**Hand-over note: loading-cell supplier**

The customer builds loading cells that machine-tool builders fit to their own small machining centres. They want a six-axis machine-tending arm with a double gripper, so that one visit to the vice takes the finished part out and puts the blank in. They expect 2,000 a year.

What it must do:
- Carry 6 kg, on top of the gripper, at 901 mm from the base axis to the wrist centre, and repeat within ±0.05 mm.
- Move every axis at 270°/s or faster. The base axis turns at least 150° each way, because tray and machine stand on opposite sides.
- Hold blanks of 40 x 30 mm flat bar across the 40 mm, and finished parts by a 6 mm rib, each up to 0.5 kg. It drops neither if power or air fails, and blows the vice clean.
- Work through a door 500 mm wide, in coolant mist and chips: IP54, with no motor cable outside.
- Survive an axis running past its end at full speed without breaking the main structure.

What it must fit:
- The deck has four M10 threads on a 150 mm square and two 6 mm pins, 190 mm apart. The base may be 240 mm wide, and may reach 120 mm ahead of its axis and 280 mm behind it, without plugs.
- The builders' own tools need an ISO 9409-1-31.5 flange.
- The cell supplies air at 6 to 7 bar through a 6 mm hose. The controller is theirs, for 230 V motors, and plugs in at the rear.
- The hoist allows 60 kg without the gripper.
- The builders' fitters must be able to change any motor and reset that axis's zero with the arm on its deck.

We are a machine shop with hand assembly. We can't make precision gears. This volume pays for simple permanent tooling, but not for large automatic presses.

**Design reasoning**

**What 6 kg at full stretch asks**

I place the load 80 mm beyond the flange and 60 mm off its axis. Flat out, it hangs 1.04 m from the shoulder: 6 x 9.81 x 1.04 = 61 Nm. The gripper, about 2.7 kg at 1.0 m, adds 26 Nm. The links, estimated at 22 kg with their centre at 0.38 m, add 82 Nm. A2 must therefore hold about 169 Nm. The same sum gives about 68 Nm at A3 and 14 Nm at A5. A4 sees up to 14 Nm with the wrist bent square, and A6 sees 6 x 9.81 x 0.06 = 3.5 Nm plus a little for the tool.

**Link lengths and an in-line wrist**

The shoulder stands 25 mm ahead of the base axis. An upper arm of 455 and a forearm of 420, offset by 35, give 25 + 455 + 421.5 = 901.5 mm. The last three axes meet in one point, which keeps the forearm slim for the door.

The simple wrist puts the A6 motor behind its gear in the swinging head. The A5 gear and its wall reach to 14 mm from the middle, so a motor 40 mm wide would have to lie ahead of the A5 axis. Motor, gear and flange would then take 86 + 28 + 12 = 126 mm, against the present 80. Those 46 mm add about 4 Nm at A5, which has only 2 to spare. So the A5 and A6 motors lie across the forearm. A6 is driven by belt, cross shaft and mitre gears. The price is that A5 slightly turns A6, which the controller must correct.

**Gears without backlash**

One arc minute of play at A1 is 901 x 0.00029 = 0.26 mm at the wrist, five times the allowed error. That rules out ordinary planetary gears. All six axes get strain-wave gears with crossed-roller bearings. For A2, A3 and A6 the gear maker builds stock component sets into housings to our drawing, because these links are tight.

At 75 % efficiency, 750 W at 3,000 rpm is 2.39 Nm, and 2.39 x 100 x 0.75 = 179 Nm at A2. The ratings against need are:
- A2: 178 Nm for 169.
- A3: 400 W through 80:1 gives 75 Nm for 68.
- A4: 100 W through 24:42 and 50:1 gives 21 Nm for 14.
- A5: its gear allows 16 Nm for 14.
- A6: its gear allows 5.4 Nm for about 4.

A1 carries no weight. Its 304 Nm peak works on about 15 kg m² of arm, gripper and load, and 9.7 of rotor seen through 80:1, so it reaches 360°/s in about 0.5 s. The fastest motor is A4's: 63.5 rpm x 50 x 42/24 = 5,560 rpm, under its 6,000 limit.

**Shoulder and elbow: gears left, cables right**

The upper arm swings between two column cheeks. Sharing the load between both would put a bearing where motor and harness must pass. The left cheek therefore carries the arm alone, through a steel hub on the A2 gear. If it ended level with the right one, it would be solid for 23.5 mm. I estimate ±55 MPa in it then during base swings, against about ±60 for the cast alloy. That is too thin a margin, for if it cracks, the arm falls. A cast pad therefore makes it 29.5 mm thick. It is bent and twisted across its thickness, so the stress falls with the square of that: 55 x (23.5/29.5)² = 35 MPa, a margin of 1.7 on an estimate, which a fatigue test must confirm. The hub is long enough to reach through, and the left cover sits 6 mm further out than the right.

At the elbow, a motor in line with its gear would stand out 118 mm from the left cheek, where the cover is 31 mm high. The motor sits 177.5 mm nearer the shoulder and drives by belt. Gear and trunnion bearing share the elbow's load between both cheeks.

**Harness through turning joints**

Outside cables would meet chips and the door, so the harness runs inside. A1 has a hollow gear and a hollow motor, with an acetal sleeve of 25 mm bore through both. The wires twist over 338 mm, or 170°/0.338 m = 503° a metre. The A4 run is 380 mm for 185°. At A2 the harness loops under a cover on the right. At A3 it passes under another and twists through the hollow trunnion. Brackets with notches for cable ties hold it at the joints. Only the tool's air hoses and sensor leads run outside.

**Running past the end**

A buffer can't absorb A1's crash, which I estimate at 490 J with the rotor's share. A 14 mm pin in the column meets a lug in the base just past 170°, over 24 mm of their length. Both are S355 steel, chosen to bend together before the cast seats give way, and then to be replaced. The drive's own peak puts only 304/0.079 = 3.8 kN on them.

A2 and A5 have polyurethane buffers. A3 has a buffer at one end and a 10 mm steel pin at the other. These are meant for the drive's peak and a slow overrun, still to be worked out. A4 and A6 have no hard stops.

**Castings, covers and bar work**

The six main links are gravity die castings in A356 with sand cores, heat-treated to T6 and then milled. Welded plate would need much fitting by hand. High-pressure casting needs large presses, and its trapped gas blisters in heat treatment. The dies ask for 2° of draft and 2 mm of stock on milled faces.

Covers are moulded in PC-ABS with 2.5 mm walls. Feet at their screws stop the 1.2 mm foam gaskets at 0.8 mm. Shafts and hubs are turned from 42CrMo4. Motor plates are laser cut, and slots in them tension the belts. Gears, motors, bearings, belts, valves and gripper cylinders are bought. The A1 motor comes as winding, rotor, brake and resolver, which we build into our own housing.

**Two grippers and a nozzle**

A 330 N gripper takes the blank and a 120 N one the rib. Their tips end level. At full stretch and full A1 speed, a 0.5 kg part pulls 0.5 x 1.16 x 6.28² = 23 N, and its weight hardly adds to that. The small gripper holds 2 x 60 x 0.3 = 36 N if its serrated pads give a friction of 0.3. That is 1.6 times the pull, too little for a part that could fly out. A2, A3 and A5 swinging together at full speed would even pull 0.5 x (0.455 x 5.24² + 0.42 x 11.5² + 0.25 x 18.3²) = 76 N. On a blank, with 0.21 in place of 0.25, it is 69 N, and the large gripper holds 2 x 165 x 0.3 = 99 N, only 1.4 times that. The customer's controller must therefore slow, with a part in either gripper, every move that would pull more than half its grip, 18 N at the small one and 49 N at the large. Those limits aren't in the model yet. A1 alone may still turn at 270°/s: 0.5 x 1.16 x 4.71² = 13 N, a margin of 2.8.

The three valves sit in the forearm. At rest they feed the closing sides and leave the nozzle off. Non-return valves and springs hold the jaws if air fails.

**Assembly and service**

The column takes its gear and stop pin on the bench, then goes on the base and is screwed from below. The A1 motor plugs on underneath. The upper arm is lowered between the cheeks with its gear, and motor and hub enter from the sides. Elbow, wrist, harness, covers and tool follow.

The forearm's harness unplugs under the upper arm's lid. A1 to A5 each have a capped cartridge for a dial probe, which finds a notch in the next link. A6 has marks.

**Check against the brief**

The model below still lacks the stops that A2 to A5 need, and the slot for one deck pin. They, A2's torque, the way out for A1's motor, and the tests of left cheek and grip hold up its release.

- 6 kg at 901 mm: not shown; the 5 % left at A2 rests on estimated link masses, which must be worked out. If they use it up, A2 needs a stronger drive. Heating over a working cycle and the left cheek's life are to be tested.
- ±0.05 mm: to be tested.
- 270°/s: the gearing and the motors' speed limits allow it, with A2 slowest at 300. With full load at full stretch, 270°/s asks 169 x 4.7 / 0.75 = 1,060 W of A2's 750 W motor for a moment, and 430 W of A3's 400 W one. Unless their short-time ratings cover that, both must be larger; that case is then to be tested.
- Base turn of 150°: met, 170° each way.
- Blank, rib and 0.5 kg: the jaws open to 44 and 10 mm, so both fit. Missed in combined moves: A2, A3 and A5 together, each at only 270°/s, pull 49 N against the small gripper's 36. The customer must say whether slower moves will do, or that gripper must be stronger. Grip in the slowed moves, and on springs alone, is to be tested.
- Blowing the vice clean: to be tested.
- Door of 500 mm: the hoses bow out about 280 mm left and the elbow cover stands 97 mm right, 377 in all. So the arm must pass at least 30 mm right of the door's middle; we must ask whether it can. Other wrist poses are to be tested.
- IP54, and the PC-ABS covers in coolant: to be tested. No motor cable outside: met.
- Full-speed overrun: A1's pin and lug must be worked out against the 490 J, then tested, with its gears inspected after a crash. Missed at A2, A3 and A5. A4 and A6 have nothing to strike, but would tear the harness or the hoses. A2, A3 and A5 need steel stops that bend like A1's, sized from their crash energies and met early enough to bend before the castings touch, which shortens these axes' ranges. A4 needs a stop that trails round with it, since torn motor wires could make the forearm live.
- Deck and base room: met in size; 210 mm wide, 105 ahead, 249 behind. Both pin holes are round, and one must become a slot.
- ISO flange, air at 6 to 7 bar, 230 V motors and rear plugs: met (seven M5 on 31.5 mm, valves for 7 bar). Whether their controller reads our resolver board's RS-485 is still to be asked.
- 60 kg: not shown; 52 kg is allowed for the arm, whose parts must be added up.
- 2,000 a year: gears are bought and castings need no press; our assembly hours are to be worked out.
- Motor change and zeroing on the deck: provided for at A2 to A6, with the arm propped, as the brakes sit in the motors, and with A2's oil drained first. Missed at A1, whose motor comes out from below, as do the boards. We must ask the customer whether the deck can have an opening under the base, through which floor plate and motor come down.

With this tool, its sensor box and its hose loop, A3 is held to 150°, A5 to ±100° and A6 to −135° to +225°. Builders who need more must move the box and reroute the hoses.

design.py (build123d, millimetres) builds the pieces and their assembly, and ends with product, the parts list, where each made piece names the folder of its shop programs. Its other words: bodies: what moves as one, the first standing still; joins: how the copies of a body hold; joints: a tree, each at 0 in the pose drawn; stops: copies that meet at the end of a range; couples: gears, screws, belts and cables; order: each copy with the way it comes from, and how far; show: about six seconds of the product at work; stands: false if it is held, hung or bolted down; mounted: what a wall, door or bench holds; yearly: how many are made in a year; spec: the ratings, loads, sizes and flows of such a product; drives: what moves each axis; tools: tool points with their payload; harnesses: wires and cables with their ends, holds and runs, cut to length. Part 1 of 5:

FILE: design.py
"""Six-axis machine-tending arm, 6 kg at 901 mm, with its double gripper."""

import math
from bisect import bisect
from collections import defaultdict, namedtuple
from functools import cache
from itertools import accumulate

from build123d import *


# ---------------------------------------------------------------- axes
SHOULDER_OUT, SHOULDER_UP = 25, 400
UPPER_ARM, ELBOW_OFFSET, FOREARM, FLANGE_OUT = 455, 35, 420, 80
POSE = {"A1": 0, "A2": -15, "A3": -110, "A4": 0, "A5": -90, "A6": 45}  # the tool's clocking on the flange
RANGE = {"A1": (-170, 170), "A2": (-190, 45), "A3": (-120, 156), "A4": (-185, 185), "A5": (-120, 120), "A6": (-350, 350)}
SPEED = {"A1": 360, "A2": 300, "A3": 360, "A4": 381, "A5": 388, "A6": 615}
ZERO = {"A1": 0, "A2": -90, "A3": 90, "A4": 0, "A5": 0, "A6": 0}  # here each zeroing cartridge stands over its notch
TOOL_LIMITS = {"A3": (-120, 150), "A5": (-100, 100), "A6": (-135, 225)}  # set in the controller while this tool, its sensor box and its hose loop are fitted
HEAD_SLANT = 36

# Each link's frame: x along the link, y along its hinge.
ARM = Pos(SHOULDER_OUT, 0, SHOULDER_UP) * Rot(0, POSE["A2"], 0)
ELBOW = ARM * Pos(UPPER_ARM, 0, 0) * Rot(0, POSE["A3"], 0)
WRIST = ELBOW * Pos(FOREARM, 0, ELBOW_OFFSET)
SWING = WRIST * Rot(0, POSE["A5"], 0)
SLANT = Rot(0, -HEAD_SLANT, 0)
RIGHT, LEFT = -1, 1  # the cables run on the right, the gears lie on the left
SIDES = (RIGHT, LEFT)
FLIP = Rot(180, 0, 0)


def side(hand, y, x=0, z=0):
    """A place on a face that looks to the right or left, y from the middle."""
    return Pos(x, hand * y, z) * Rot(-90 * hand, 0, 0)


def front(x, y=0, z=0):
    return Pos(x, y, z) * Rot(0, 90, 0)


def rear(x, y=0, z=0):
    return Pos(x, y, z) * Rot(0, -90, 0)


def top(z, x=0, y=0):
    return Pos(x, y, z)


def under(z, x=0, y=0):
    return Pos(x, y, z) * FLIP


def spots(face, points):
    return [face * Pos(*point) for point in points]


def ring(face, bolts):
    return [face * Rot(0, 0, 360 * (k + 0.5) / bolts.count) * Pos(bolts.circle / 2, 0) for k in range(bolts.count)]


def radial(face, points):
    """Spots whose x points away from the face's centre."""
    return [face * Pos(x, y) * Rot(0, 0, math.degrees(math.atan2(y, x))) for x, y in points]


def lifted(places, height):
    return [place * top(height) for place in places]


def centres(places):
    return tuple((p.position.X, p.position.Y) for p in places)


def paired(*points):
    return tuple((x, way * y) for x, y in points for way in ((1, -1) if y else (1,)))


def oblong(x0, x1, y0, y1, r):
    return (x0 + r, y0 + r, r), (x1 - r, y0 + r, r), (x1 - r, y1 - r, r), (x0 + r, y1 - r, r)


def mirrored(items):
    return tuple((x, -y, *rest) for x, y, *rest in reversed(items))


# ---------------------------------------------------------------- kinds of feature
Bolts = namedtuple("Bolts", "circle count m")
Tapped = namedtuple("Tapped", "places m deep")
Drilled = namedtuple("Drilled", "places d deep reamed", defaults=[False])
Bored = namedtuple("Bored", "places d deep fit", defaults=[False])  # a fit is H7, with a lead-in
Slotted = namedtuple("Slotted", "places d deep spare", defaults=[0.6])  # d wide, and longer by spare along x: a pilot centres the piece, and its dowels bear on the flanks
BackFaced = namedtuple("BackFaced", "place d deep through")  # cut from behind, through a bore
Notched = namedtuple("Notched", "places d deep", defaults=[4, 1.2])  # a cone of 118 degrees, whose lowest point is an axis's zero
Faced = namedtuple("Faced", "places circles inset high")  # all above the place, within the outline
Round = namedtuple("Round", "start outside inside chamfer", defaults=[(), 0.4])  # steps: (diameter, up to z)
Cover = namedtuple("Cover", "circles high edge screws m seat ends low", defaults=[None, None])  # low: a wedge's height at its first end
Gear = namedtuple("Gear", "kind size ratio flange thick barrel long cup floor output centre cam hub shaft screw fixed moving grams dish nose dowels",
                  defaults=[0, None, None])  # dish: the wave generator's hollow; nose: it carries the motor
Dowels = namedtuple("Dowels", "points d long proud")  # they key a link to its gear's output
Clip = namedtuple("Clip", "foot screws tongue")  # a cable bracket
HollowGear = namedtuple("HollowGear", "size ratio barrel step flange long bore shaft tail fixed moving grams")
Servo = namedtuple("Servo", "watts frame stator brake long pilot bolts shaft reach key grams")
Pulley = namedtuple("Pulley", "teeth pitch wide bore key screw")

PITCH = {2.5: 0.45, 3: 0.5, 4: 0.7, 5: 0.8, 6: 1, 8: 1.25}
CLEAR = {2.5: 2.9, 3: 3.4, 4: 4.5, 5: 5.5, 6: 6.6, 8: 9, 10: 11}
COARSE_M3 = 3.6  # ISO 273 coarse: room for the shrinkage of a long moulding
DRAFT, STOCK, PRINT = 2, 2, 20  # castings: degrees, machining stock, length of core prints
# All castings are heat-treated to T6 before they are milled: the column's left cheek and the seats of the gears' screws need that strength
LEAD_IN, PLAY, FLAT = 0.5, 0.04, 0.5  # chamfer of a seat, clearance of a spigot, depth of a shaft's flat
MILLED_PLAY, PRESS, SMALL_PRESS = 0.1, 0.02, 0.01  # in a pilot too wide for the boring head; interference of a ball bearing's seat, and of a small one's
SHAFT_PRESS = 0.004  # interference of a k5 shaft in a small bearing
RING_SLIP, RING_BOND = 0.01, 0.02  # play of an outer ring that slides in its seat, and of one that is set in retaining compound
COVER_WALL, GASKET, FOAM, SEAM = 2.5, 1, 1.2, 0.8  # rubber under a steel plate and closed-cell foam under a cover are squeezed to the seam
KEY, KEY_SUNK, KEYWAY = 3, 1.8, 1.4  # DIN 6885 keys 3 x 3, as the servos' shafts have, so that one pulley fits both ends; depths in shaft and hub
DOWEL, LARGE_DOWEL, DOWEL_PLAY = (4, 8), (6, 12), 0.02  # play across a slot, of which an m6 pin takes up half
CORD, O_RING_GROOVE = 1.5, (1.15, 2)  # depth and width: an O-ring is squeezed by 23 %
O_RINGS = {"A1 O-ring": 107, "A2 motor O-ring": 73, "A2 hub O-ring": 27, "A2 drain O-ring": 6, "A3 O-ring": 20}  # bores
BUFFERS = {"A2": (30, 8, 6), "A3": (20, 5, 4), "A5": (11, 3, 4)}  # diameter, height, thread of the stud
GAUGE_REACH = 13  # from a cartridge's seat to the next link

# ---------------------------------------------------------------- bought drives
# The gear maker builds the A2, A3 and A6 units to this arm's drawings, round its stock long-cup component sets (size 32: 110 x 42,
# size 25: 85 x 34, size 14: 50 x 24), which give them their torque; its housed catalogue units are too bulky for these links
A1_GEAR = HollowGear(32, 80, barrel=110, step=18, flange=142, long=40, bore=36, shaft=45, tail=26,
                     fixed=Bolts(100, 12, 5), moving=Bolts(132, 12, 5), grams=3200)
A2_GEAR = Gear("oil-filled high-torque long-cup", 32, 100, flange=130, thick=12, barrel=110, long=39, cup=82, floor=29, output=84, centre=30,
               cam=(-6, 10), hub=(-6, 15), shaft=14, screw=5, fixed=Bolts(120, 12, 5), moving=Bolts(60, 8, 8), grams=3000, nose=(106, 10))
A3_GEAR = Gear("high-torque long-cup", 25, 80, flange=100, thick=15, barrel=82, long=38, cup=62, floor=28, output=60, centre=16,
               cam=(5, 21), hub=(17, 25), shaft=10, screw=4, fixed=Bolts(91, 12, 4), moving=Bolts(42, 8, 6), grams=1450, dish=38,
               dowels=Dowels(centres(ring(Rot(0, 0, 45), Bolts(47, 4, 0))), *LARGE_DOWEL, 5.5))  # they back up the friction of the eight screws
A4_GEAR = HollowGear(17, 50, barrel=60, step=18, flange=80, long=31, bore=19, shaft=25, tail=24,
                     fixed=Bolts(54, 12, 3), moving=Bolts(73, 8, 3), grams=710)
A5_GEAR = Gear("flat", 17, 80, flange=72, thick=3, barrel=60, long=23, cup=43, floor=16, output=38, centre=14,
               cam=(4, 15.5), hub=(12.5, 18.5), shaft=8, screw=3, fixed=Bolts(66, 8, 2.5), moving=Bolts(26, 8, 3), grams=460, dish=25,
               dowels=Dowels(paired((0, 15.5)), *DOWEL, 3))
A6_GEAR = Gear("long-cup", 14, 50, flange=55, thick=20, barrel=42, long=28, cup=36, floor=20, output=34, centre=7,
               cam=(2, 9), hub=(2, 9), shaft=8, screw=3, fixed=Bolts(48.5, 6, 3), moving=Bolts(13, 6, 3), grams=330,
               dowels=Dowels(centres(ring(Rot(0, 0, 22.5), Bolts(27, 2, 0))), *DOWEL, 3))
# Robot motors: a thin brake and a resolver follow the winding, with no encoder housing
LARGE_SERVO = Servo(750, 80, stator=54, brake=84, long=100, pilot=70, bolts=Bolts(90, 4, 5), shaft=14, reach=23, key=0, grams=2300)
MEDIUM_SERVO = Servo(400, 60, stator=68, brake=100, long=118, pilot=50, bolts=Bolts(70, 4, 4), shaft=10, reach=30, key=12, grams=1600)
SMALL_SERVO = Servo(100, 40, stator=48, brake=72, long=86, pilot=30, bolts=Bolts(46, 4, 3), shaft=8, reach=17, key=6, grams=520)
BEARINGS = {"688": (8, 10.6, 16, 5), "698": (8, 11.5, 19, 6), "6200": (10, 16.4, 30, 9), "6805": (25, 28.8, 37, 7), "6809": (45, 49.2, 58, 7)}
ELBOW_PULLEY = Pulley(28, 5, wide=13, bore=10, key=12, screw=4)  # HTD 5M
WRIST_PULLEY = Pulley(24, 3, wide=7, bore=8, key=6, screw=3)  # HTD 3M
HOLLOW_PULLEY = Pulley(42, 3, wide=7, bore=A4_GEAR.shaft, key=12, screw=3)
GROOVE = {5: (3.2, 2.1, 0.57, 0.45), 3: (2.1, 1.25, 0.38, 0.3)}  # by pitch: width, depth, pitch line over the tips, radius of the tips
PULLEY_FLANGE, ELBOW_BELT, WRIST_BELT = 1, 16, 9  # a pulley's teeth begin so far from its motor's face
A3_CENTRES, A4_CENTRES, A5_CENTRES, A6_CENTRES = 177.5, 64, 180, 90  # belts of 495, 228, 432 and 252
CLIP_SCREWS, CLIP_SHEET, CLIP_FOOT, CLIP_WIDE = paired((0, 5.5)), 2, 10, 10
TIE_NOTCH, TIE_BACK = (5, 2), 6  # the cable tie lies in a notch in each edge of the tongue (length, depth), so far behind its tip
CLIP = Clip(((-4, -9.5), (4, -9.5), (4, 9.5), (-4, 9.5)), CLIP_SCREWS, 22)
ELBOW_CLIP = CLIP._replace(tongue=75)  # it holds the harness at the very back of the elbow, on the A4 axis
# Its tongue stands on edge beside the harness, and takes none of the room between the A2 motor and its collar
SHOULDER_CLIP = Clip(((-4, -1), (0, -5), (5, -5), (5, 24), (-5, 38), (-12, 33), (-4, 20)), ((1, 22), (-6, 32)), 17)

# ---------------------------------------------------------------- base
FOOT, FOOT_HIGH, FOOT_BOLTS, BASE_TOP, BASE_BACK, BOX_HALF = 210, 18, 150, 234, -215, 64
FOOT_HOLES = paired(*((x * FOOT_BOLTS / 2, FOOT_BOLTS / 2) for x in SIDES))
BASE_ROWS = tuple((z, -r, r, r, n) for z, r, n in (
    (-21, FOOT / 2, 6), (12, FOOT / 2, 6), (30, 100, 3.2), (52, 95, 2.1), (90, 93, 2), (165, 92, 2), (246, 92, 2)))
BASE_ROOM, A1_SEAT, A1_WEB, A1_WEB_BORE, A1_PILOT, A1_STOP = 148, 199, 12, 84, 3, 79
A1_WELL, A1_SEAL, A1_SOCKET = 174, (180, 3), 5  # a lip seal in a rebate (diameter, depth) shuts the gear's well against the column's foot
O_RING_UP = 2.5  # round the gear in its socket, so that nothing seeps down to the motor
# Just past each end of A1's range, the column's pin meets the lug of a block in the base along nearly its whole free length. Both are of
# normalised structural steel: in a crash they bend over together, flank on flank, before their seats in the castings give way, and are then renewed
STOP_D, STOP_IN, STOP_OUT, STOP_BOSS = 14, 48, 28, (30, 66)  # the boss round the pin's seat runs up into the saddle: diameter, height
STOP_TURN = Rot(0, 0, 45)  # the pin stands in the column's right rear corner, where the wall rises high enough for a deep seat
STOP_PIN = Round(-STOP_IN, ((STOP_D + 2 * PRESS, 0), (STOP_D, STOP_OUT)), chamfer=1)
STOP_SEAT, STOP_SCREWS, STOP_FOOT = STOP_TURN * top(194, A1_STOP - 1.5), paired((0, 19)), 12
STOP_LUG, STOP_HIGH, STOP_FILLET = oblong(-5, 5, -6, 6, 1), 38, 1.5  # slimmer than the foot, the lug has room to bend between gear and wall
STOP_SHAPE = tuple((*point, STOP_D / 2) for point in STOP_SCREWS)
STOP_CUTS = {"counterbores": Bored(spots(top(STOP_FOOT), STOP_SCREWS), 10.5, STOP_FOOT / 2),
             "screws": Drilled(spots(top(STOP_FOOT / 2), STOP_SCREWS), CLEAR[6], STOP_FOOT / 2 + 1)}
HOLDER_SHEET, A1_NOTCH = 8, rear(BASE_ROWS[-1][1], z=241)
A1_GAUGE, A1_HOLDER_SCREWS = A1_NOTCH * top(GAUGE_REACH), ((-17, 0), (-29, 0))
A1_HOLDER = A1_GAUGE * top(-HOLDER_SHEET)
FLOOR_RECESS, FLOOR_SHEET, PANEL_SHEET, CONNECTOR_SHEET = 6.5, 3, 3, 4
FLOOR_SHAPE = ((0, 0, 86), (-72, 80, -20), (-196, 48, 12), (-196, -48, 12), (-72, -80, -20))
FLOOR_SCREWS = paired((69, 40), (0, 80), (-75, 54), (-135, 54), (-192, 54))
PANEL = rear(BASE_BACK, z=86)
PANEL_SHAPE, PANEL_SCREWS = oblong(-74, 74, -61, 61, 16), paired((-62, 52), (0, 55), (62, 52))
A1_MOTOR_BOLTS, A1_CAP_BOLTS, A1_BRAKE_BOLTS = Bolts(134, 6, 4), Bolts(119, 4, 3), Bolts(91, 3, 4)
BASE_CUTS = {
    "sole": Faced([under(0)], oblong(-230, 120, -120, 120, 10), 0, STOCK + 1),
    "floor recess": Faced([under(FLOOR_RECESS)], FLOOR_SHAPE, -1, FLOOR_RECESS + 1),
    "floor screws": Tapped(spots(under(FLOOR_RECESS), FLOOR_SCREWS), 4, 9),
    "foot bolts": Drilled(spots(under(0), FOOT_HOLES), CLEAR[10], FOOT_HIGH + 1),
    "foot pins": Drilled(spots(under(0), paired((0, 95))), 6, 10, True),
    "bolt seats": Faced([side(hand, BOX_HALF + 0.5, x * 84) * Rot(0, 0, 90 + 90 * hand) for hand in SIDES for x in SIDES],
                        oblong(-30, 30, FOOT_HIGH, 56, 11), 0, 42),
    "top": Bored([top(BASE_TOP + 3)], 190, 3),
    "seal rebate": Bored([top(BASE_TOP)], *A1_SEAL, True),
    "gear well": Bored([top(A1_SEAT + A1_SOCKET + 3)], 144, 3),
    "gear pilot": Bored([top(A1_SEAT + A1_SOCKET)], A1_GEAR.barrel, A1_SOCKET, True),
    "web bore": Bored([top(A1_SEAT)], A1_WEB_BORE, A1_WEB + 4),
    "stop pocket": Faced([STOP_SEAT], STOP_SHAPE, -MILLED_PLAY / 2, STOP_FOOT + 1),
    "stop screws": Tapped(spots(STOP_SEAT, STOP_SCREWS), 6, 16),
    "motor seat": BackFaced(top(A1_SEAT - A1_WEB), 142, 6, A1_WEB_BORE),
    "gear screws": Drilled(ring(top(A1_SEAT), A1_GEAR.fixed), CLEAR[5], A1_WEB + 1),
    "motor screws": Tapped(ring(top(A1_SEAT + A1_SOCKET), A1_MOTOR_BOLTS), 4, 19),
    "holder seat": Bored([A1_HOLDER * top(3, -23)], 36, 3),
    "holder screws": Tapped(spots(A1_HOLDER, A1_HOLDER_SCREWS), 5, 12),
    "panel seat": Faced([PANEL], oblong(-100, 100, -80, 80, 10), 0, STOCK + 1),
    "panel screws": Tapped(spots(PANEL, PANEL_SCREWS), 4, 9),
}

# ---------------------------------------------------------------- column
COLUMN_FOOT, COLUMN_FLOOR, COLUMN_WALL = 236, 254, 9
COLUMN_ROWS = ((224, -92, 92, 92, 2), (246, -92, 92, 92, 2), (266, -90, 88, 90, 2.1), (288, -84, 73, 84, 2.3),
               (312, -72, 55, 75, 2.5), (345, -50, 36, 58, 2.6))
COLUMN_GAP, COLUMN_SEAT, CHEEK_LEAN = 62.5, 86, 18
# The left cheek alone carries the arm: it is solid out to its cover's seat, and runs on under the saddle as a closed wall
LEFT_SEAT, LEFT_WALL, CHEEK_FILLET = 92, 70, 10  # that cover's seat; that wall's inner face; the round at the root of each cheek
SADDLE, SADDLE_SLOPES = (18, 319), (40, -10)  # the ridge under the upper arm; it falls to front and rear
SHOULDER_COVER = Cover(((0, 0, 71), (85, 0, 60)), 25, 33, paired((-42, 48), (91, 52)), 4, 12)
A1_SLEEVE_BOLTS, A2_HUB_BOLTS, A2_COLLAR_SEAT = Bolts(42, 3, 3), Bolts(99, 8, 6), 112


def shoulder(hand, y):
    return side(hand, y, SHOULDER_OUT, SHOULDER_UP) * Rot(0, 0, hand * (90 + CHEEK_LEAN))


COLUMN_CLIP = shoulder(RIGHT, 80) * Pos(127, 0) * Rot(0, 0, 180)
COLUMN_EARTH = shoulder(RIGHT, 74) * Pos(68, 30)
A2_BUFFERS = [top(SADDLE[1], SADDLE[0]) * Rot(0, slope, 0) * top(-sunk, out) for slope, out, sunk in zip(SADDLE_SLOPES, (50, -70), (4.5, 1.5))]
CHEEKS = [shoulder(RIGHT, COLUMN_SEAT), shoulder(LEFT, LEFT_SEAT)]  # the covers' seats
A2_GAUGE_SUNK = 19
A2_GAUGE = shoulder(LEFT, LEFT_SEAT - A2_GAUGE_SUNK) * Pos(68.5, 0)
STOP_ROOT = STOP_TURN * under(COLUMN_FOOT, -A1_STOP)
SPARE_THREADS = [side(RIGHT, 80, x, 250) for x in (-40, 40)]  # for the user's hose bracket; bright screws close them
COLUMN_CUTS = {  # seats, bores and threads under the covers
    "foot": Bored([under(COLUMN_FOOT - 3)], 190, 3),
    "gear pilot": Bored([under(COLUMN_FOOT)], A1_GEAR.flange + MILLED_PLAY, A1_PILOT, True),
    "sleeve seat": Bored([under(COLUMN_FOOT + A1_PILOT)], 50, 6, True),
    "cable bore": Bored([under(COLUMN_FOOT + 9)], 30, 11),
    "gear screws": Tapped(ring(under(COLUMN_FOOT + A1_PILOT), A1_GEAR.moving), 5, 10),
    "sleeve screws": Tapped(ring(under(COLUMN_FOOT + 9), A1_SLEEVE_BOLTS), 3, 10),
    "stop pin": Drilled([STOP_ROOT], STOP_D, STOP_IN + 0.5, True),
    "cover seats": Faced(CHEEKS, SHOULDER_COVER.circles, -3, 7),
    "cheek face": Bored(spots(shoulder(LEFT, LEFT_SEAT + STOCK), [(x, y) for x, y, _ in SHOULDER_COVER.circles]), 114, STOCK),
    "cover screws": Tapped([p for cheek in CHEEKS for p in spots(cheek, SHOULDER_COVER.screws)], 4, 9),
    "collar face": Bored([shoulder(RIGHT, COLUMN_SEAT)], 117, COLUMN_SEAT - 70),
    "collar seat": Bored([shoulder(RIGHT, 70)], A2_COLLAR_SEAT, 9, True),
    "clip seat": Bored(lifted([COLUMN_CLIP], 6), 24, 6),
    "clip screws": Tapped(spots(COLUMN_CLIP, CLIP_SCREWS), 3, 6),
    "earth seat": Bored(lifted([COLUMN_EARTH], 3), 24, 3),
    "earth screw": Tapped([COLUMN_EARTH], 4, 8),
    "spare seats": Bored(lifted(SPARE_THREADS, 8), 14, 8),
    "spare threads": Tapped(SPARE_THREADS, 6, 8),
    "gauge seat": Bored(lifted([A2_GAUGE], A2_GAUGE_SUNK), 24, A2_GAUGE_SUNK),  # wide enough to grip the cap in it with pliers
    "gauge": Tapped([A2_GAUGE], 6, 13),
    "notch": Notched([A1_NOTCH]),
    "hub seat": Bored([shoulder(LEFT, LEFT_SEAT)], A2_GEAR.output, 31, True),
    "hub screws": Tapped(ring(shoulder(LEFT, LEFT_SEAT), A2_HUB_BOLTS), 6, 16),
    "buffers": Tapped(A2_BUFFERS, 6, 12.5),
}

# ---------------------------------------------------------------- upper arm
ARM_HALF, ARM_WALL, HUB_RADIUS, LID_SEAT, FORK_GAP, FORK_ROOM, FORK_WEB, FORK_SEAT = 60, 9, 73, 56, 49.5, 53.5, 58, 72
KNEE = (281, 13)  # where the fork's cheeks begin
ARM_SHAPE = ((0, 0, 66), (200, -444, -400), (270, 14, 57), (170, -526, 600))
CHEEK_SHAPE = ((*KNEE, 53), (335, -188, -150), (UPPER_ARM, 0, 63))
RIGHT_ELBOW_COVER = Cover(CHEEK_SHAPE, 24, 33, ((281, 59), (235, 13), (281, -33), (469, 52), (509, -6), (455, -54)), 4, 12)
LEFT_ELBOW_COVER = RIGHT_ELBOW_COVER._replace(  # it clears the belt drive, and its screws gear and motor plate
    circles=mirrored(CHEEK_SHAPE), high=31, screws=mirrored(((235, 13), (318, 59), (400, 57), (340, -31), (490, 45), (490, -45))))
LID_SHAPE = ((92, -34, 7), (190, -433, -400), (225, -25, 7), (*KNEE, -57), (222, 54, 7), (78, 51, 7), (0, 0, -84))
LID_SCREWS, LID_SHEET, LID_WASHER = ((122, 52), (217, 54), (221, -25), (133, -30)), 3, 9  # washers within its gasket set the lid's seam
LID_WINDOW = oblong(97, 212, -21, 45, 10)
A3_LINE = side(LEFT, FORK_WEB, UPPER_ARM) * Rot(0, 0, 184.5)  # from the elbow toward its motor
A3_PADS = 8  # they lift the motor plate off the web
A3_MOTOR = A3_LINE * top(A3_PADS, A3_CENTRES)
A3_PLATE_SCREWS = paired((-9, 37), (9, 37))
A3_PLATE_SHAPE = ((25, 25, 7), (9, 37, 6), (-9, 37, 6), (-25, 25, 7), (-25, -25, 7), (-9, -37, 6), (9, -37, 6), (25, -25, 7))
A2_SEAT, A2_WEB, A2_SEAL = ARM_HALF - A2_GEAR.long, A2_GEAR.nose[1], (110, 122, 6)
A3_TRUNNION_FACE, A3_TRUNNION_SEAT, A3_TRUNNION_BOLTS = 56, 60, Bolts(68, 6, 3)  # with it, both cheeks carry the elbow
ARM_CLIPS = [side(RIGHT, 50, 200, 32) * Rot(0, 0, 180), side(RIGHT, 63, 342, 10)]
ROOT, ROOT_RADIUS = (272, 13), 59  # the round end between the cheeks
A3_OVERRUN = 0.4  # degrees from each end of A3's range to its stop
# The forearm's axis just past each end of A3, with z toward the upper arm. There its corners turn on a radius of 69, and the root
# and the inner edges of the cheeks are cast clear of them, so that A4 is free at every angle of A3
A3_ENDS = [top(0, UPPER_ARM) * Rot(0, end + past, 0) for end, past in zip(RANGE["A3"], (-A3_OVERRUN, A3_OVERRUN))]
FOLDS = [end * top(ELBOW_OFFSET) * turn for end, turn in zip(A3_ENDS, (Location(), FLIP))]
SWEEP, SWEEP_NECK, SWEEP_WALL = 70.5, (56, 88, 98), 5  # radius; at the neck: radius, from, to
ROOT_FLATS = SWEEP, SWEEP + 5
# Both stops of A3 meet the elbow housing, however A4 stands. Folded back, it lands on a buffer; folded forward, a ledge in its left flank
# lands on a tough pin, which is pressed through the left cheek up to its head
A3_BUFFER = FOLDS[0] * under(54, 76)
A3_STOP_AT, A3_STOP_TIP, A3_STOP_D, A3_STOP_BOSS = (83.5, -1.5), 41.5, 10, 20  # on the elbow housing; from the arm's middle; diameters
A3_STOP, A3_STOP_NOSE = A3_ENDS[1] * side(LEFT, FORK_SEAT, *A3_STOP_AT), A3_STOP_D - PLAY  # the nose passes freely through the hole
A3_STOP_PIN = Round(A3_STOP_TIP - FORK_SEAT, ((A3_STOP_NOSE, FORK_ROOM - FORK_SEAT), (A3_STOP_D + 1.5 * PRESS, 0), (12, 2)))
A2_NOTCH = (top(SHOULDER_UP, SHOULDER_OUT) * Rot(0, ZERO["A2"], 0)).inverse() * A2_GAUGE * top(-GAUGE_REACH)
A3_GAUGE, ARM_EARTH = side(RIGHT, 60, 485, -36), side(RIGHT, 50, 202, 15) * Rot(0, 0, 180)
ARM_CUTS = {  # seats, bores and threads under the covers
    "cover seats": Faced([side(hand, FORK_SEAT) for hand in SIDES], oblong(215, 521, -75, 75, 10), 0, STOCK + 1),
    "cover screws": Tapped(spots(side(RIGHT, FORK_SEAT), RIGHT_ELBOW_COVER.screws) + spots(side(LEFT, FORK_SEAT), LEFT_ELBOW_COVER.screws), 4, 9),
    "hub faces": Bored([side(hand, ARM_HALF + 3) for hand in SIDES], 150, 3),
    "lid seat": Faced([side(RIGHT, LID_SEAT)], LID_SHAPE, -0.8, ARM_HALF - LID_SEAT),
    "lid screws": Tapped(spots(side(RIGHT, LID_SEAT), LID_SCREWS), 4, 9),
    "seal seat": Bored([side(RIGHT, ARM_HALF)], *A2_SEAL[1:], True),
    "motor way": Bored([side(RIGHT, ARM_HALF - A2_SEAL[2])], 108, ARM_HALF - A2_SEAL[2] + A2_SEAT - A2_WEB),
    "clip seats": Bored(lifted(ARM_CLIPS, 8), 24, 8),
    "clip screws": Tapped([p for clip in ARM_CLIPS for p in spots(clip, CLIP_SCREWS)], 3, 6),
    "earth seat": Bored(lifted([ARM_EARTH], 8), 18, 8),
    "earth screw": Tapped([ARM_EARTH], 4, 11),
    "gauge seat": Bored(lifted([A3_GAUGE], 3), 16, 3),
    "gauge": Tapped([A3_GAUGE], 6, 13),
    "notch": Notched([A2_NOTCH]),
    "trunnion face": Bored([side(RIGHT, A3_TRUNNION_FACE + 4, UPPER_ARM)], 78, 4),
    "trunnion seat": Bored([side(RIGHT, A3_TRUNNION_FACE, UPPER_ARM)], A3_TRUNNION_SEAT, 8, True),
    "trunnion screws": Tapped(ring(side(RIGHT, A3_TRUNNION_FACE, UPPER_ARM), A3_TRUNNION_BOLTS), 3, 7.5),
    "A2 gear way": Bored([side(LEFT, ARM_HALF)], A2_GEAR.flange + 1.5, A2_GEAR.long - 6),
    "A2 gear seat": Bored([side(LEFT, A2_SEAT + 6)], A2_GEAR.flange + MILLED_PLAY, 6, True),
    "A2 nose way": Bored([side(LEFT, A2_SEAT)], A2_GEAR.nose[0] + 2, A2_WEB + 3),
    "A2 gear screws": Tapped(ring(side(LEFT, A2_SEAT), A2_GEAR.fixed), 5, 14),
    "A3 gear face": Bored(lifted([A3_LINE], FORK_SEAT - FORK_WEB), A3_GEAR.flange + 2, FORK_SEAT - FORK_WEB),
    "A3 gear seat": Bored([A3_LINE], A3_GEAR.barrel, 10, True),
    "A3 gear screws": Tapped(ring(A3_LINE, A3_GEAR.fixed), 4, 10),
    "A3 plate seat": Faced([A3_MOTOR], A3_PLATE_SHAPE, -1.5, STOCK + 1),
    "A3 plate screws": Tapped(spots(A3_MOTOR, A3_PLATE_SCREWS), 4, 10),
    "stop pin": Drilled([A3_STOP], A3_STOP_D, FORK_SEAT - FORK_ROOM + 2, True),
    "buffer": Tapped([A3_BUFFER], 4, 11),
}

# ---------------------------------------------------------------- elbow housing
ELBOW_BACK, ELBOW_NOSE, ELBOW_HALF, ELBOW_WALL, FULL = -48, 89, 47, 5.5, 4.5
ELBOW_ROWS = tuple((x, low, high, ELBOW_HALF, FULL) for x, low, high in (
    (-62, -65, 64), (-48, -66, 70), (-20, -68, 79), (12, -68, 83), (45, -57, 84), (64, -38, 84), (79, -20, 84), (100, -14, 84)))
REAR_FACE = (-65, 69, 46, FULL)
REAR_COVER = Cover(None, 23, 20, paired((36, 38), (-58, 14)), 4, 12)
A3_SEAT = FORK_WEB + A3_GEAR.thick - A3_GEAR.long
A3_WEB, A4_SEAT, A4_WEB, A4_SKEW, POST = 6, 62, 8, 12, 18
A4_POSTS, A3_BEARING = paired((24, 23.5)), 41
CLAMP_RING = (53, 31, 1.5)  # outside, bore, thickness: one steel washer for all the screws of the A3 output
A4_SCREWS = [(p.position.X, p.position.Y) for p in ring(top(0), A4_GEAR.fixed) if abs(p.position.Y) < 20]  # those that a driver reaches
A4_AXIS = front(A4_SEAT, z=ELBOW_OFFSET)
A4_LINE = A4_AXIS * Rot(0, 0, -A4_SKEW)  # from the forearm's axis toward its motor
A3_NOTCH = (top(0, UPPER_ARM) * Rot(0, ZERO["A3"], 0)).inverse() * A3_GAUGE * top(-GAUGE_REACH)
A4_GAUGE_OFF, ELBOW_EARTH = Pos(31, 37), rear(-45, 31.5)
ELBOW_CUTS = {  # seats, bores and threads under the covers
    "gear well": Bored([side(LEFT, ELBOW_HALF + 1)], A3_GEAR.barrel + 3, ELBOW_HALF - 1 - A3_SEAT),
    "output pilot": Bored([side(LEFT, A3_SEAT + 2)], A3_GEAR.output, 2, True),
    "output screws": Drilled(ring(side(LEFT, A3_SEAT), A3_GEAR.moving), CLEAR[6], A3_WEB + 3),
    "driver hole": Drilled([side(LEFT, A3_SEAT)], 10, A3_WEB + 3),
    "O-ring seat": Bored([side(LEFT, A3_SEAT)], O_RINGS["A3 O-ring"] + 2 * CORD, O_RING_GROOVE[0]),  # it keeps the gear's grease off the joint face
    "dowels": Slotted(radial(side(LEFT, A3_SEAT), A3_GEAR.dowels.points), A3_GEAR.dowels.d + DOWEL_PLAY, A3_WEB + 3),
    "stop ledge": Faced([side(LEFT, A3_STOP_TIP - 1, *A3_STOP_AT)], oblong(-7, 12, -A3_STOP_NOSE / 2, 20, 5.5), 0, ELBOW_HALF - A3_STOP_TIP + 1),
    "bearing face": Bored([side(RIGHT, ELBOW_HALF + 1)], 63, 2),
    "bearing seat": Bored([side(RIGHT, ELBOW_HALF - 1)], 58 - PRESS, ELBOW_HALF - 1 - A3_BEARING, True),
    "cable way": Bored([side(RIGHT, A3_BEARING)], 54, A3_BEARING + A3_SEAT - A3_WEB),
    "nose": Bored([front(ELBOW_NOSE + 3, z=ELBOW_OFFSET)], 130, 3),
    "A4 gear well": Bored([front(ELBOW_NOSE, z=ELBOW_OFFSET)], A4_GEAR.flange + 2, ELBOW_NOSE - A4_SEAT - 3),
    "A4 gear pilot": Bored(lifted([A4_AXIS], 3), A4_GEAR.barrel, 3, True),
    "pulley way": Bored([A4_AXIS], 45, A4_WEB + 3),
    "screw face": BackFaced(A4_AXIS * top(-A4_WEB), 77, 4, 45),
    "A4 gear screws": Drilled(spots(A4_AXIS, A4_SCREWS), CLEAR[3], A4_WEB + 1),
    "posts": Tapped(spots(A4_LINE * top(3), A4_POSTS), 5, A4_WEB + 5),
    "cover seat": Faced([rear(ELBOW_BACK)], oblong(-80, 80, -60, 60, 10), 0, STOCK + 1),
    "cover screws": Tapped(spots(rear(ELBOW_BACK), REAR_COVER.screws), 4, 9),
    "earth seat": Bored(lifted([ELBOW_EARTH], 3), 14, 3),
    "earth screw": Tapped([ELBOW_EARTH], 4, 8),
    "notches": Notched([A3_NOTCH, front(ELBOW_NOSE, z=ELBOW_OFFSET) * A4_GAUGE_OFF]),
}

# ---------------------------------------------------------------- wrist body
WRIST_BACK, WRIST_GAP, WRIST_WEB, WRIST_SEAT, WRIST_TOP, COVER_JOINT = -329.5, 33, 39, 46, 53, -245
WRIST_SHAPE = ((0, 0, 46), (-370, 0, 48))
WRIST_COVER = Cover(WRIST_SHAPE, 14, 13, paired((40, 0), (0, 40), (-119, 41), (-238, 41)), 3, 9, (COVER_JOINT + 0.6, 60))
VALVE_COVER = Cover(WRIST_SHAPE, 11.5, 13, paired((-252, 41), (-318, 41)), 3, 2.5, (WRIST_BACK + 0.5, COVER_JOINT - 0.6), 2.8)
WRIST_ROOT, WRIST_ROOT_RADIUS, WRIST_NECK, WRIST_FLARE = -110, 61, 56.5, 1.45  # the neck turns between the upper arm's cheeks
A4_OUTPUT = rear(A4_SEAT + A4_GEAR.long - FOREARM)
A5_MOTOR, A6_MOTOR = side(LEFT, WRIST_WEB, -A5_CENTRES), side(RIGHT, WRIST_WEB, -A6_CENTRES)
WRIST_PLATE_SCREWS, A4_SLEEVE_BOLTS, A5_CAP_BOLTS = paired((0, 29)), Bolts(26, 3, 3), Bolts(66, 4, 2.5)
WRIST_CLIP = side(RIGHT, WRIST_WEB, -206.5, -31) * Rot(0, 0, 180)
WRIST_TIE = side(LEFT, WRIST_WEB + STOCK, -108, -35)  # far up the forearm, a tie passes this hole and the window above it
WRIST_WALL, WRIST_EARTH = 14.5, side(RIGHT, WRIST_WEB, -140, -30) * Rot(0, 0, 90)
A4_GAUGE = front(WRIST_BACK + WRIST_WALL) * A4_GAUGE_OFF  # behind the left valve cover
PORTS = top(WRIST_TOP, -236)  # the plate with the tool's air ports and socket; its fittings clear the upper arm at the A3 stop
PORT_SHAPE, PORT_SCREWS, SADDLE_SCREWS = oblong(-50, 50, -30, 30, 12), paired((-42, 23), (42, 23)), paired((-158, 24), (-130, 24))
A5_GAUGE = side(RIGHT, 44.5, -30)  # through the trunnion cap
A5_BUFFERS = [top(0, WRIST_ROOT) * Rot(0, turn, 0) * top(WRIST_ROOT_RADIUS) for turn in (56, 124)]
WRIST_CUTS = {  # seats, bores and threads under the covers
    "cover seats": Faced([side(hand, WRIST_SEAT) for hand in SIDES], oblong(-345, 60, -60, 60, 10), 0, STOCK + 1),
    "cover screws": Tapped([p for hand in SIDES for p in spots(side(hand, WRIST_SEAT), WRIST_COVER.screws + VALVE_COVER.screws)], 3, 7.5),
    "drive seats": Bored(lifted([A5_MOTOR, A6_MOTOR, side(LEFT, WRIST_WEB), side(RIGHT, WRIST_WEB)], 7), 73, 7),
    "gear seat": Bored([side(LEFT, WRIST_WEB)], A5_GEAR.barrel, 7, True),
    "gear screws": Tapped(ring(side(LEFT, WRIST_WEB), A5_GEAR.fixed), 2.5, 7),
    "cap seat": Bored([side(RIGHT, WRIST_WEB)], 50, 7, True),
    "cap screws": Tapped(ring(side(RIGHT, WRIST_WEB), A5_CAP_BOLTS), 2.5, 7),
    "plate screws": Tapped(spots(A5_MOTOR, WRIST_PLATE_SCREWS) + spots(A6_MOTOR, WRIST_PLATE_SCREWS), 4, 7.5),
    "clip seat": Bored(lifted([WRIST_CLIP], 7), 24, 7),
    "clip screws": Tapped(spots(WRIST_CLIP, CLIP_SCREWS), 3, 7.5),
    "tie hole": Drilled([WRIST_TIE], 5.5, WRIST_WEB + STOCK - WRIST_GAP + 1),
    "earth seat": Bored(lifted([WRIST_EARTH], 7), 20, 7),
    "earth screw": Tapped([WRIST_EARTH], 4, 8),
    "A5 gauge": Tapped([side(RIGHT, WRIST_WEB, A5_GAUGE.position.X)], 6, 8.5),
    "A4 gauge": Tapped([A4_GAUGE * under(-WRIST_WALL)], 6, WRIST_WALL + 2.5),
    "back": Bored([rear(WRIST_BACK - 3)], 145, 3),
    "gear pilot": Bored([rear(WRIST_BACK)], A4_GEAR.flange, 2.5, True),
    "sleeve seat": Bored([A4_OUTPUT], 34, 5, True),
    "cable bore": Bored(lifted([A4_OUTPUT], -5), 18, 9),
    "A4 gear screws": Tapped(ring(A4_OUTPUT, A4_GEAR.moving), 3, 8),
    "sleeve screws": Tapped(ring(A4_OUTPUT * top(-5), A4_SLEEVE_BOLTS), 3, 8),
    "port seat": Faced([top(WRIST_TOP)], oblong(-315, -105, -40, 40, 10), 0, 4),
    "port screws": Tapped(spots(PORTS, PORT_SCREWS) + spots(top(WRIST_TOP), SADDLE_SCREWS), 4, 13),
    "buffers": Tapped(A5_BUFFERS, 4, 9),
    "mark": Drilled([under(-48, -17, -40)], 3, 1.5),
}

# ---------------------------------------------------------------- swing housing
SWING_HALF, SWING_RADIUS, SWING_NOSE, A6_SEAT, A5_WEB, TRUNNION_SEAT = 31.5, 38, 58, 40, 5, 28.5
SWING_FRONT, TRUNNION_END, A6_TURN = 50, 46, 90  # turned so, the A6 gear's screws miss the A5 gear's well
A6_AXIS = front(A6_SEAT) * Rot(0, 0, A6_TURN)
A5_SEAT = WRIST_WEB + A5_GEAR.thick - A5_GEAR.long
TRUNNION_BOLTS, MITRE_TEETH, MITRE_BACK = Bolts(41, 4, 2.5), 20, 22
CARTRIDGE_SEAT, CARTRIDGE_FLANGE, CARTRIDGE_BOLTS = 34, 3, Bolts(32, 4, 2.5)  # its flange and screws lie clear under the A6 gear
SWING_CUTS = {  # seats, bores and threads under the covers
    "gear well": Bored([side(LEFT, SWING_HALF + 1)], A5_GEAR.barrel + 2, SWING_HALF - 1 - A5_SEAT),
    "output pilot": Bored([side(LEFT, A5_SEAT + 2)], A5_GEAR.output, 2, True),
    "output screws": Drilled(ring(side(LEFT, A5_SEAT), A5_GEAR.moving), CLEAR[3], A5_WEB + 1),
    "driver hole": Drilled([side(LEFT, A5_SEAT)], 7, A5_WEB + 1),
    "dowels": Slotted(radial(side(LEFT, A5_SEAT), A5_GEAR.dowels.points), A5_GEAR.dowels.d + DOWEL_PLAY, A5_GEAR.dowels.proud + 0.5),
    "notch": Notched(lifted([A5_GAUGE], -GAUGE_REACH)),
    "mark": Drilled([under(-SWING_NOSE / 2, 36)], 2, 0.5),
    "trunnion face": Bored([side(RIGHT, SWING_HALF + 1)], 49, SWING_HALF + 1 - TRUNNION_SEAT),
    "trunnion seat": Bored([side(RIGHT, TRUNNION_SEAT)], 34, TRUNNION_SEAT + A5_SEAT - A5_WEB, True),
    "trunnion screws": Tapped(ring(side(RIGHT, TRUNNION_SEAT), TRUNNION_BOLTS), 2.5, 6.5),
    "nose": Bored([front(SWING_FRONT + 3)], 70, 3),
    "gear pilot": Bored([front(SWING_FRONT)], A6_GEAR.flange, SWING_FRONT - A6_SEAT, True),
    "cartridge face": Bored([front(A6_SEAT)], 41, A6_SEAT - CARTRIDGE_SEAT),
    "cartridge seat": Bored([front(CARTRIDGE_SEAT)], 24, 24, True),
    "cartridge screws": Tapped(ring(front(CARTRIDGE_SEAT), CARTRIDGE_BOLTS), 2.5, 6),
    "gear screws": Tapped(ring(A6_AXIS, A6_GEAR.fixed), 3, 7),
}

# ---------------------------------------------------------------- turned pieces of the joints, along their axes
SLIP, TIGHT, BARB = 0.02, 0.2, 0.5  # off a shaft that slides into a hub; on an acetal collar that is pressed in until its barb springs out
A1_MOTOR = under(A1_SEAT)
STATOR_SEAT, ROTOR_SEAT, BRAKE_SEAT, RESOLVER_SEAT, RESOLVER_BORE, MOTOR_END, CAP_FACE = 112, 54, 48, 72, 42, 92, 101
RELIEF, RING_THREAD, PROBE_THREAD = (1.4, 2), 40, 8  # a thread's relief: off the diameter, width; both threads have 1 mm pitch
STATOR = Round(30, ((STATOR_SEAT - PLAY, 58),), ((76, 58),))
ROTOR = Round(31, ((74.5, 57),), ((ROTOR_SEAT, 57),))
BRAKE = Round(66, ((100, MOTOR_END),), ((56, 83), (84, 87), (55, MOTOR_END)))
BRAKE_DISC = Round(76, ((54, 83), (82, 87), (54, 91), (49, MOTOR_END)), ((BRAKE_SEAT, MOTOR_END),), 0.1)
RESOLVER = Round(103, ((RESOLVER_SEAT - PLAY, 117),), ((54, 117),))
RESOLVER_ROTOR = Round(99, ((48.5, 103), (53, 117), (48.5, 118)), ((RESOLVER_BORE, 118),))
RING_NUT = Round(118, ((48, 123),), ((RING_THREAD, 123),))  # clamps the resolver's rotor and the bearing's inner ring
MOTOR_HOUSING = Round(A1_WEB, ((142 - MILLED_PLAY, 20), (126, MOTOR_END)), ((110, STATOR.start), (STATOR_SEAT, MOTOR_END)))
LEAD_HOLES = [rear(-63, z=z) for z in (50, 76)]
MOTOR_HOUSING_CUTS = {
    "flange screws": Drilled(ring(under(A1_WEB), A1_MOTOR_BOLTS), CLEAR[4], 8),
    "cap screws": Tapped(ring(top(MOTOR_END), A1_CAP_BOLTS), 3, 9),
    "lead holes": Drilled(LEAD_HOLES, 14, 8),
}
# The rotor shaft's short socket plugs on the gear's keyed shaft, and is free to slide and to tilt within its play
ROTOR_SHAFT = Round(10, ((60, ROTOR.start), (ROTOR_SEAT - PLAY, 58), (52, BRAKE_DISC.start), (BRAKE_SEAT - SLIP, MOTOR_END), (45, 98.5),
                         (RESOLVER_BORE - SLIP, 115), (RING_THREAD, 124)), ((A1_GEAR.shaft, A1_GEAR.tail + 1), (35, 124)))
END_CAP = Round(89, ((STATOR_SEAT - PLAY, MOTOR_END), (126, CAP_FACE), (80, 117)), ((104, MOTOR_END), (58, 99), (55, 103), (RESOLVER_SEAT, 117)))
END_CAP_CUTS = {
    "cap screws": Drilled(ring(top(CAP_FACE), A1_CAP_BOLTS), CLEAR[3], 9),
    "brake screws": Drilled(ring(top(CAP_FACE), A1_BRAKE_BOLTS), CLEAR[4], 9),
}
A1_SLEEVE = Round(0, ((50 - 0.1, 3), (32, 180)), ((25, 180),), 0.8)
A1_SLEEVE_CUTS = {"screws": Drilled(ring(under(0), A1_SLEEVE_BOLTS), CLEAR[3], 3)}
A4_SLEEVE = Round(0, ((34 - 0.1, 3), (18, 62)), ((15, 62),))

A4_SLEEVE_CUTS = {"screws": Drilled(ring(under(0), A4_SLEEVE_BOLTS), CLEAR[3], 3)}
# The A2 gear is filled up to the hole in its hub, which a rubber cap shuts, and drained by a screw under that
A2_HUB_TOP = LEFT_SEAT - ARM_HALF + 8
A2_HUB = Round(-8, ((A2_GEAR.centre - PLAY, 0), (A2_GEAR.output - PLAY, LEFT_SEAT - ARM_HALF), (112, A2_HUB_TOP)), ((16, 12), (76, A2_HUB_TOP)))
A2_HUB_GROOVE, A2_DRAIN, SEAL_RING = (A2_GEAR.centre - 2 * O_RING_GROOVE[0], -5.5), 33, (7.5, 1, 5.2)  # the groove's floor and start; DIN 7603 A 5 x 7.5
A2_HUB_CUTS = {
    "output screws": Drilled(ring(top(12), A2_GEAR.moving), CLEAR[8], 12),
    "flange screws": Drilled(ring(top(A2_HUB_TOP), A2_HUB_BOLTS), CLEAR[6], 8),
    "drain seal": Bored([under(0, A2_DRAIN)], O_RINGS["A2 drain O-ring"] + 2 * CORD, O_RING_GROOVE[0]),
    "drain": Tapped([top(12, A2_DRAIN)], 5, 14),
}
A2_COLLAR = Round(54.5, ((A2_SEAL[0], 60.5), (A2_COLLAR_SEAT + 2 * BARB, 70), (116, 72)), ((106, 72),), 0.6)  # the A2 motor passes through it, and the harness beside that
A3_TRUNNION = Round(A3_BEARING, ((45, 48.5), (49, FORK_GAP), (A3_TRUNNION_SEAT - PLAY, A3_TRUNNION_FACE), (76, 59)), ((40, 59),))
A3_TRUNNION_CUTS = {"screws": Drilled(ring(top(59), A3_TRUNNION_BOLTS), CLEAR[3], 3)}
A3_COLLAR = Round(39.2, ((40 + 2 * BARB, 59), (46, 61)), ((36, 61),), 0.8)
# A rib in the cap parts an input shaft's two bearings and holds them both ways; the wave generator's screw clamps their inner rings to the collar
RIB = 3
A3_CAP = Round(-4, ((A3_GEAR.flange, 0), (A3_GEAR.cup - PLAY, 4), (A3_GEAR.dish - 2, 17)), ((30 - SMALL_PRESS, 5), (26, 5 + RIB), (30 - SMALL_PRESS, 17)))
A3_CAP_CUTS = {"screws": Drilled(ring(under(-4), A3_GEAR.fixed), CLEAR[4], 4)}
A5_CAP = Round(-2.5, ((A5_GEAR.flange, 0), (A5_GEAR.cup - PLAY, 3), (A5_GEAR.dish - 2, 12.5)), ((19 - SMALL_PRESS, 3.5), (17, 3.5 + RIB), (19 - SMALL_PRESS, 12.5)), 0.3)
A5_CAP_CUTS = {"screws": Drilled(ring(under(-2.5), A5_GEAR.fixed), CLEAR[2.5], 2.5)}
A3_SHAFT = Round(-23, ((10 - SLIP, -9), (14, A3_CAP.start), (10 + SHAFT_PRESS, 16.5), (10 - SLIP, 22.5)), chamfer=0.3)
A5_SHAFT = Round(-14, ((8 - SLIP, -6), (11, A5_CAP.start), (8 + SHAFT_PRESS, 12), (8 - SLIP, 16)), chamfer=0.3)
A6_SHAFT = Round(10 - A6_SEAT, ((8 - SLIP, MITRE_BACK - A6_SEAT), (8 + SHAFT_PRESS, 0), (10.5, 2), (8 - SLIP, 6.5)), chamfer=0.3)
CROSS_SHAFT = Round(10, ((8 - SLIP, MITRE_BACK), (8 + SHAFT_PRESS, TRUNNION_END), (10.5, WRIST_WEB + WRIST_BELT), (8 - SLIP, 56)), chamfer=0.3)
KEY_SEATS = {  # the floor of each, and its length
    shaft: (front(d / 2 - KEY_SUNK, z=z), long) for shaft, d, z, long in (
        (ROTOR_SHAFT, BRAKE_SEAT, 84, 12), (A3_SHAFT, 10, -16, ELBOW_PULLEY.key), (A5_SHAFT, 8, -10, WRIST_PULLEY.key), (CROSS_SHAFT, 8, 52, WRIST_PULLEY.key))}
DRIVE_SLOT = front(A1_GEAR.shaft / 2 - 1, z=ROTOR_SHAFT.start + 6), 18  # in the socket's wall, for the gear's key
# On each mitre shaft an end screw clamps gear, inner rings and spacer to the collar. The outer rings slide in up to a rib,
# which holds the shaft both ways and is shorter than the spacer by the end float; the one at the collar is bonded, the other floats
END_FLOAT, END_WASHER, MITRE_FACE = 0.05, (10, 1, 3.2), 8.2
CARTRIDGE_BORE, TRUNNION_BORE = (((16 + RING_SLIP, MITRE_BACK + 5 + END_FLOAT), (14, end - 5), (16 + RING_BOND, mouth))
                                 for end, mouth in ((A6_SEAT, A6_SEAT), (TRUNNION_END, 47)))
CARTRIDGE = Round(MITRE_BACK, ((24 - PLAY, CARTRIDGE_SEAT), (40, CARTRIDGE_SEAT + CARTRIDGE_FLANGE), (24, A6_SEAT)), CARTRIDGE_BORE, 0.3)
CARTRIDGE_CUTS = {"screws": Drilled(ring(top(CARTRIDGE_SEAT + CARTRIDGE_FLANGE), CARTRIDGE_BOLTS), CLEAR[2.5], CARTRIDGE_FLANGE)}
SPACER, SHORT_SPACER = (Round(MITRE_BACK + 5, ((10.5, end - 5),), ((8.1, end - 5),), 0.2) for end in (TRUNNION_END, A6_SEAT))
TRUNNION = Round(MITRE_BACK, ((34 - PLAY, TRUNNION_SEAT), (48, SWING_HALF), (28.5, 36), (25, 47)), TRUNNION_BORE, 0.3)
TRUNNION_CUTS = {"screws": Drilled(ring(top(SWING_HALF), TRUNNION_BOLTS), CLEAR[2.5], 3)}
TRUNNION_CAP = Round(35, ((50 - PLAY, WRIST_WEB), (72, 44.5)), ((37, 43.5), (34, 44.5)))  # its bearing slides, 0.5 short of the lip: the gear locates A5
TRUNNION_CAP_CUTS = {"screws": Drilled(ring(top(44.5), A5_CAP_BOLTS), CLEAR[2.5], 5.5), "gauge": Drilled([top(44.5, A5_GAUGE.position.X)], CLEAR[6], 5.5)}
PLUG_BORES, PLUG_THICK = {"A2 oil plug": 16, "A3 grease plug": 10, "A6 grease plug": 7}, 4  # rubber caps close these gears
GAUGE, GAUGE_FLATS = Round(-10, ((6, 0), (11, 3), (PROBE_THREAD, 9)), ((3, 9),)), 9  # the zeroing probe's cartridge
GAUGE_CAP = Round(3, ((11, 10.5),))

# ---------------------------------------------------------------- plates
Plate = namedtuple("Plate", "circles thick holes slots tapped", defaults=[(), ()])  # holes: (d, points); slots: (x size, y size, r, points)


def motor_plate(circles, thick, servo, m, screws, at=0, tapped=()):
    bolts = centres(ring(Pos(at, 0), servo.bolts))
    return Plate(circles, thick, ((servo.pilot + 0.2, ((at, 0),)), (max(CLEAR[servo.bolts.m], 0.72 * thick), bolts)), ((CLEAR[m] + 3, CLEAR[m], CLEAR[m] / 2, screws),), tapped)


def square(x, y, across_x, across_y):
    return tuple((x + i * across_x / 2, y + k * across_y / 2) for i in SIDES for k in SIDES)


A4_CLIP = 17
A3_PLATE = motor_plate(A3_PLATE_SHAPE, 3, MEDIUM_SERVO, 4, A3_PLATE_SCREWS)
# Of aluminium, like its posts, to lead the motor's heat into the elbow housing
A4_PLATE = motor_plate(((22.5, -23.5, 5.5), (28, -23.5, 6.5), (80, -16, 4.5), (80, 16, 4.5), (28, 23.5, 6.5), (22.5, 23.5, 5.5), (16, 7, 4), (16, -7, 4)),
                       5, SMALL_SERVO, 5, A4_POSTS, A4_CENTRES, ((3, centres(spots(Pos(A4_CLIP, 0), CLIP_SCREWS))),))
ARM_LID = Plate(LID_SHAPE, LID_SHEET, ((CLEAR[4], LID_SCREWS),))
GAUGE_HOLDER = Plate(oblong(-38, 8, -9, 9, 4), HOLDER_SHEET, ((5.8, A1_HOLDER_SCREWS),), tapped=((6, ((0, 0),)),))
WRIST_PLATE = motor_plate(((16, 16, 5), (0, 28, 7), (-16, 16, 5), (-16, -16, 5), (0, -28, 7), (16, -16, 5)), 3, SMALL_SERVO, 4, WRIST_PLATE_SCREWS)
RESOLVER_BOARD, IO_BOARD, BOARD, STANDOFF, TALL_STANDOFF = (84, 90), (40, 90), 1.6, 8, 20
FLOOR = top(FLOOR_RECESS - SEAM - FLOOR_SHEET)
BOARD_PLACES = {RESOLVER_BOARD: -152, IO_BOARD: -86}
BOARD_SCREWS = {size: square(0, 0, size[0] - 9, size[1] - 9) for size in BOARD_PLACES}
BOARD_POSTS = tuple((x + at, y) for size, at in BOARD_PLACES.items() for x, y in BOARD_SCREWS[size])
BASE_CLIP = Pos(-22, 0) * Rot(0, 0, 180)
FLOOR_PLATE = Plate(FLOOR_SHAPE, FLOOR_SHEET, ((CLEAR[4], FLOOR_SCREWS), (4.2, BOARD_POSTS + centres(spots(BASE_CLIP, CLIP_SCREWS)))))
MOTOR_SOCKET, DATA_SOCKET, NET_SOCKET, AIR_INLET, EARTH = (36, 0), (-12, -28), (-12, 4), (-12, 32), (-42, 32)
LOCK_WASHER = 0.5  # DIN 6798 A 4.3, pressed flat on the earth lug
EARTH_BAR, BAR_AT, BAR_SCREWS, BAR_PITCH = (8, 88, 12), 9, paired((0, 40)), 6  # inside the connector plate; each earth wire has a way of its own
BAR_WAYS = ("socket", "A1", "stud", "column", "arm", "elbow", "wrist", "A2", "A3", "A4", "A5", "A6")
BAR_HOLES = [top(EARTH_BAR[2], 0, BAR_PITCH * (k - (len(BAR_WAYS) - 1) / 2)) for k in range(len(BAR_WAYS))]
SOCKET_EARTH = under(-14, 0, 26)  # the screw terminal of the motor socket's earth contacts, which make first and break last
MOTOR_SOCKET_SCREWS, M23_SCREWS, M12_SCREWS = (32, 83), (21, 21), (14, 14)  # Han 10 B, M23 and M12 panel flanges
CONNECTOR_PLATE = Plate(
    PANEL_SHAPE, CONNECTOR_SHEET, ((CLEAR[4], PANEL_SCREWS), (20.2, (DATA_SOCKET,)), (12.2, (NET_SOCKET,))), ((35, 62, 3, (MOTOR_SOCKET,)),),
    ((4, (*square(*MOTOR_SOCKET, *MOTOR_SOCKET_SCREWS), EARTH)), (3, square(*DATA_SOCKET, *M23_SCREWS) + centres(spots(Pos(BAR_AT, 0), BAR_SCREWS))),
     (2.5, square(*NET_SOCKET, *M12_SCREWS)), (8, (AIR_INLET,))))
# Two outlets to a valve. At rest it feeds the first, so without power the nozzle is off and both grippers stay shut
AIR_LINES = (None, "nozzle", "large shut", "large open", "small shut", "small open")
VALVE_PORTS, EXHAUST = tuple((10.5 * k - 38.5, 0) for k in range(6)), (-11, -11)
VALVE_SCREWS, WRIST_SOCKETS = paired((-30, 11), (8, 11)), paired((30, 10))
PORT_PLATE = Plate(PORT_SHAPE, PANEL_SHEET, ((CLEAR[4], PORT_SCREWS), (CLEAR[3], VALVE_SCREWS), (12.2, WRIST_SOCKETS), (7.5, (EXHAUST,))), ((60, 10, 5, ((-11, 0),)),),
                   ((2.5, tuple(p for at in WRIST_SOCKETS for p in square(*at, *M12_SCREWS))),))

# ---------------------------------------------------------------- flange and tool
FLANGE_BOLTS = Bolts(31.5, 8, 5)  # ISO 9409-1-31.5: seven threads and the pin
FLANGE_PIN, *FLANGE_SCREWS = centres(ring(Rot(0, 0, POSE["A6"] - 22.5), FLANGE_BOLTS))
FLANGE_THICK, ADAPTER_THICK, HEAD_THICK, CARRIER_HALF = FLANGE_OUT - A6_SEAT - A6_GEAR.long, 16, 10, 18
TOOL_FLANGE = Round(-2, ((40, FLANGE_THICK),), ((A6_GEAR.output, 0), (7, 4), (20, FLANGE_THICK)))
TOOL_FLANGE_CUTS = {
    "output screws": Drilled(ring(top(4), A6_GEAR.moving), CLEAR[3], 4),
    "tool screws": Tapped(spots(top(FLANGE_THICK), FLANGE_SCREWS), 5, 7.5),
    "pin": Drilled(spots(top(FLANGE_THICK), [FLANGE_PIN]), 5, 7, True),
    "dowels": Slotted([place * FLIP for place in radial(top(0), A6_GEAR.dowels.points)], A6_GEAR.dowels.d + DOWEL_PLAY, A6_GEAR.dowels.proud + 0.5),
    "mark": Drilled([Rot(0, 0, POSE["A6"]) * front(20, z=1.5)], 2, 0.5),
}
HEAD_SCREWS, CARRIER_SCREWS = paired((-12, 26), (12, 26)), paired((-12, 0), (44, 9))
ADAPTER = Round(-3, ((20 - PLAY, 0), (68, ADAPTER_THICK)), chamfer=0.8)
ADAPTER_CUTS = {
    "counterbores": Bored(spots(top(ADAPTER_THICK), FLANGE_SCREWS), 9.5, 6),
    "flange screws": Drilled(spots(top(ADAPTER_THICK - 6), FLANGE_SCREWS), CLEAR[5], 10),
    "pins": Drilled(spots(top(ADAPTER_THICK), [FLANGE_PIN, (0, 0)]), 5, ADAPTER_THICK + 4, True),
    "head screws": Tapped(spots(top(ADAPTER_THICK), HEAD_SCREWS), 5, 12),
}
HEAD_SHAPE = ((-15, -25, 6), (16, -25, 6), (58, -16, 6), (58, 16, 6), (16, 25, 6), (-15, 25, 6))
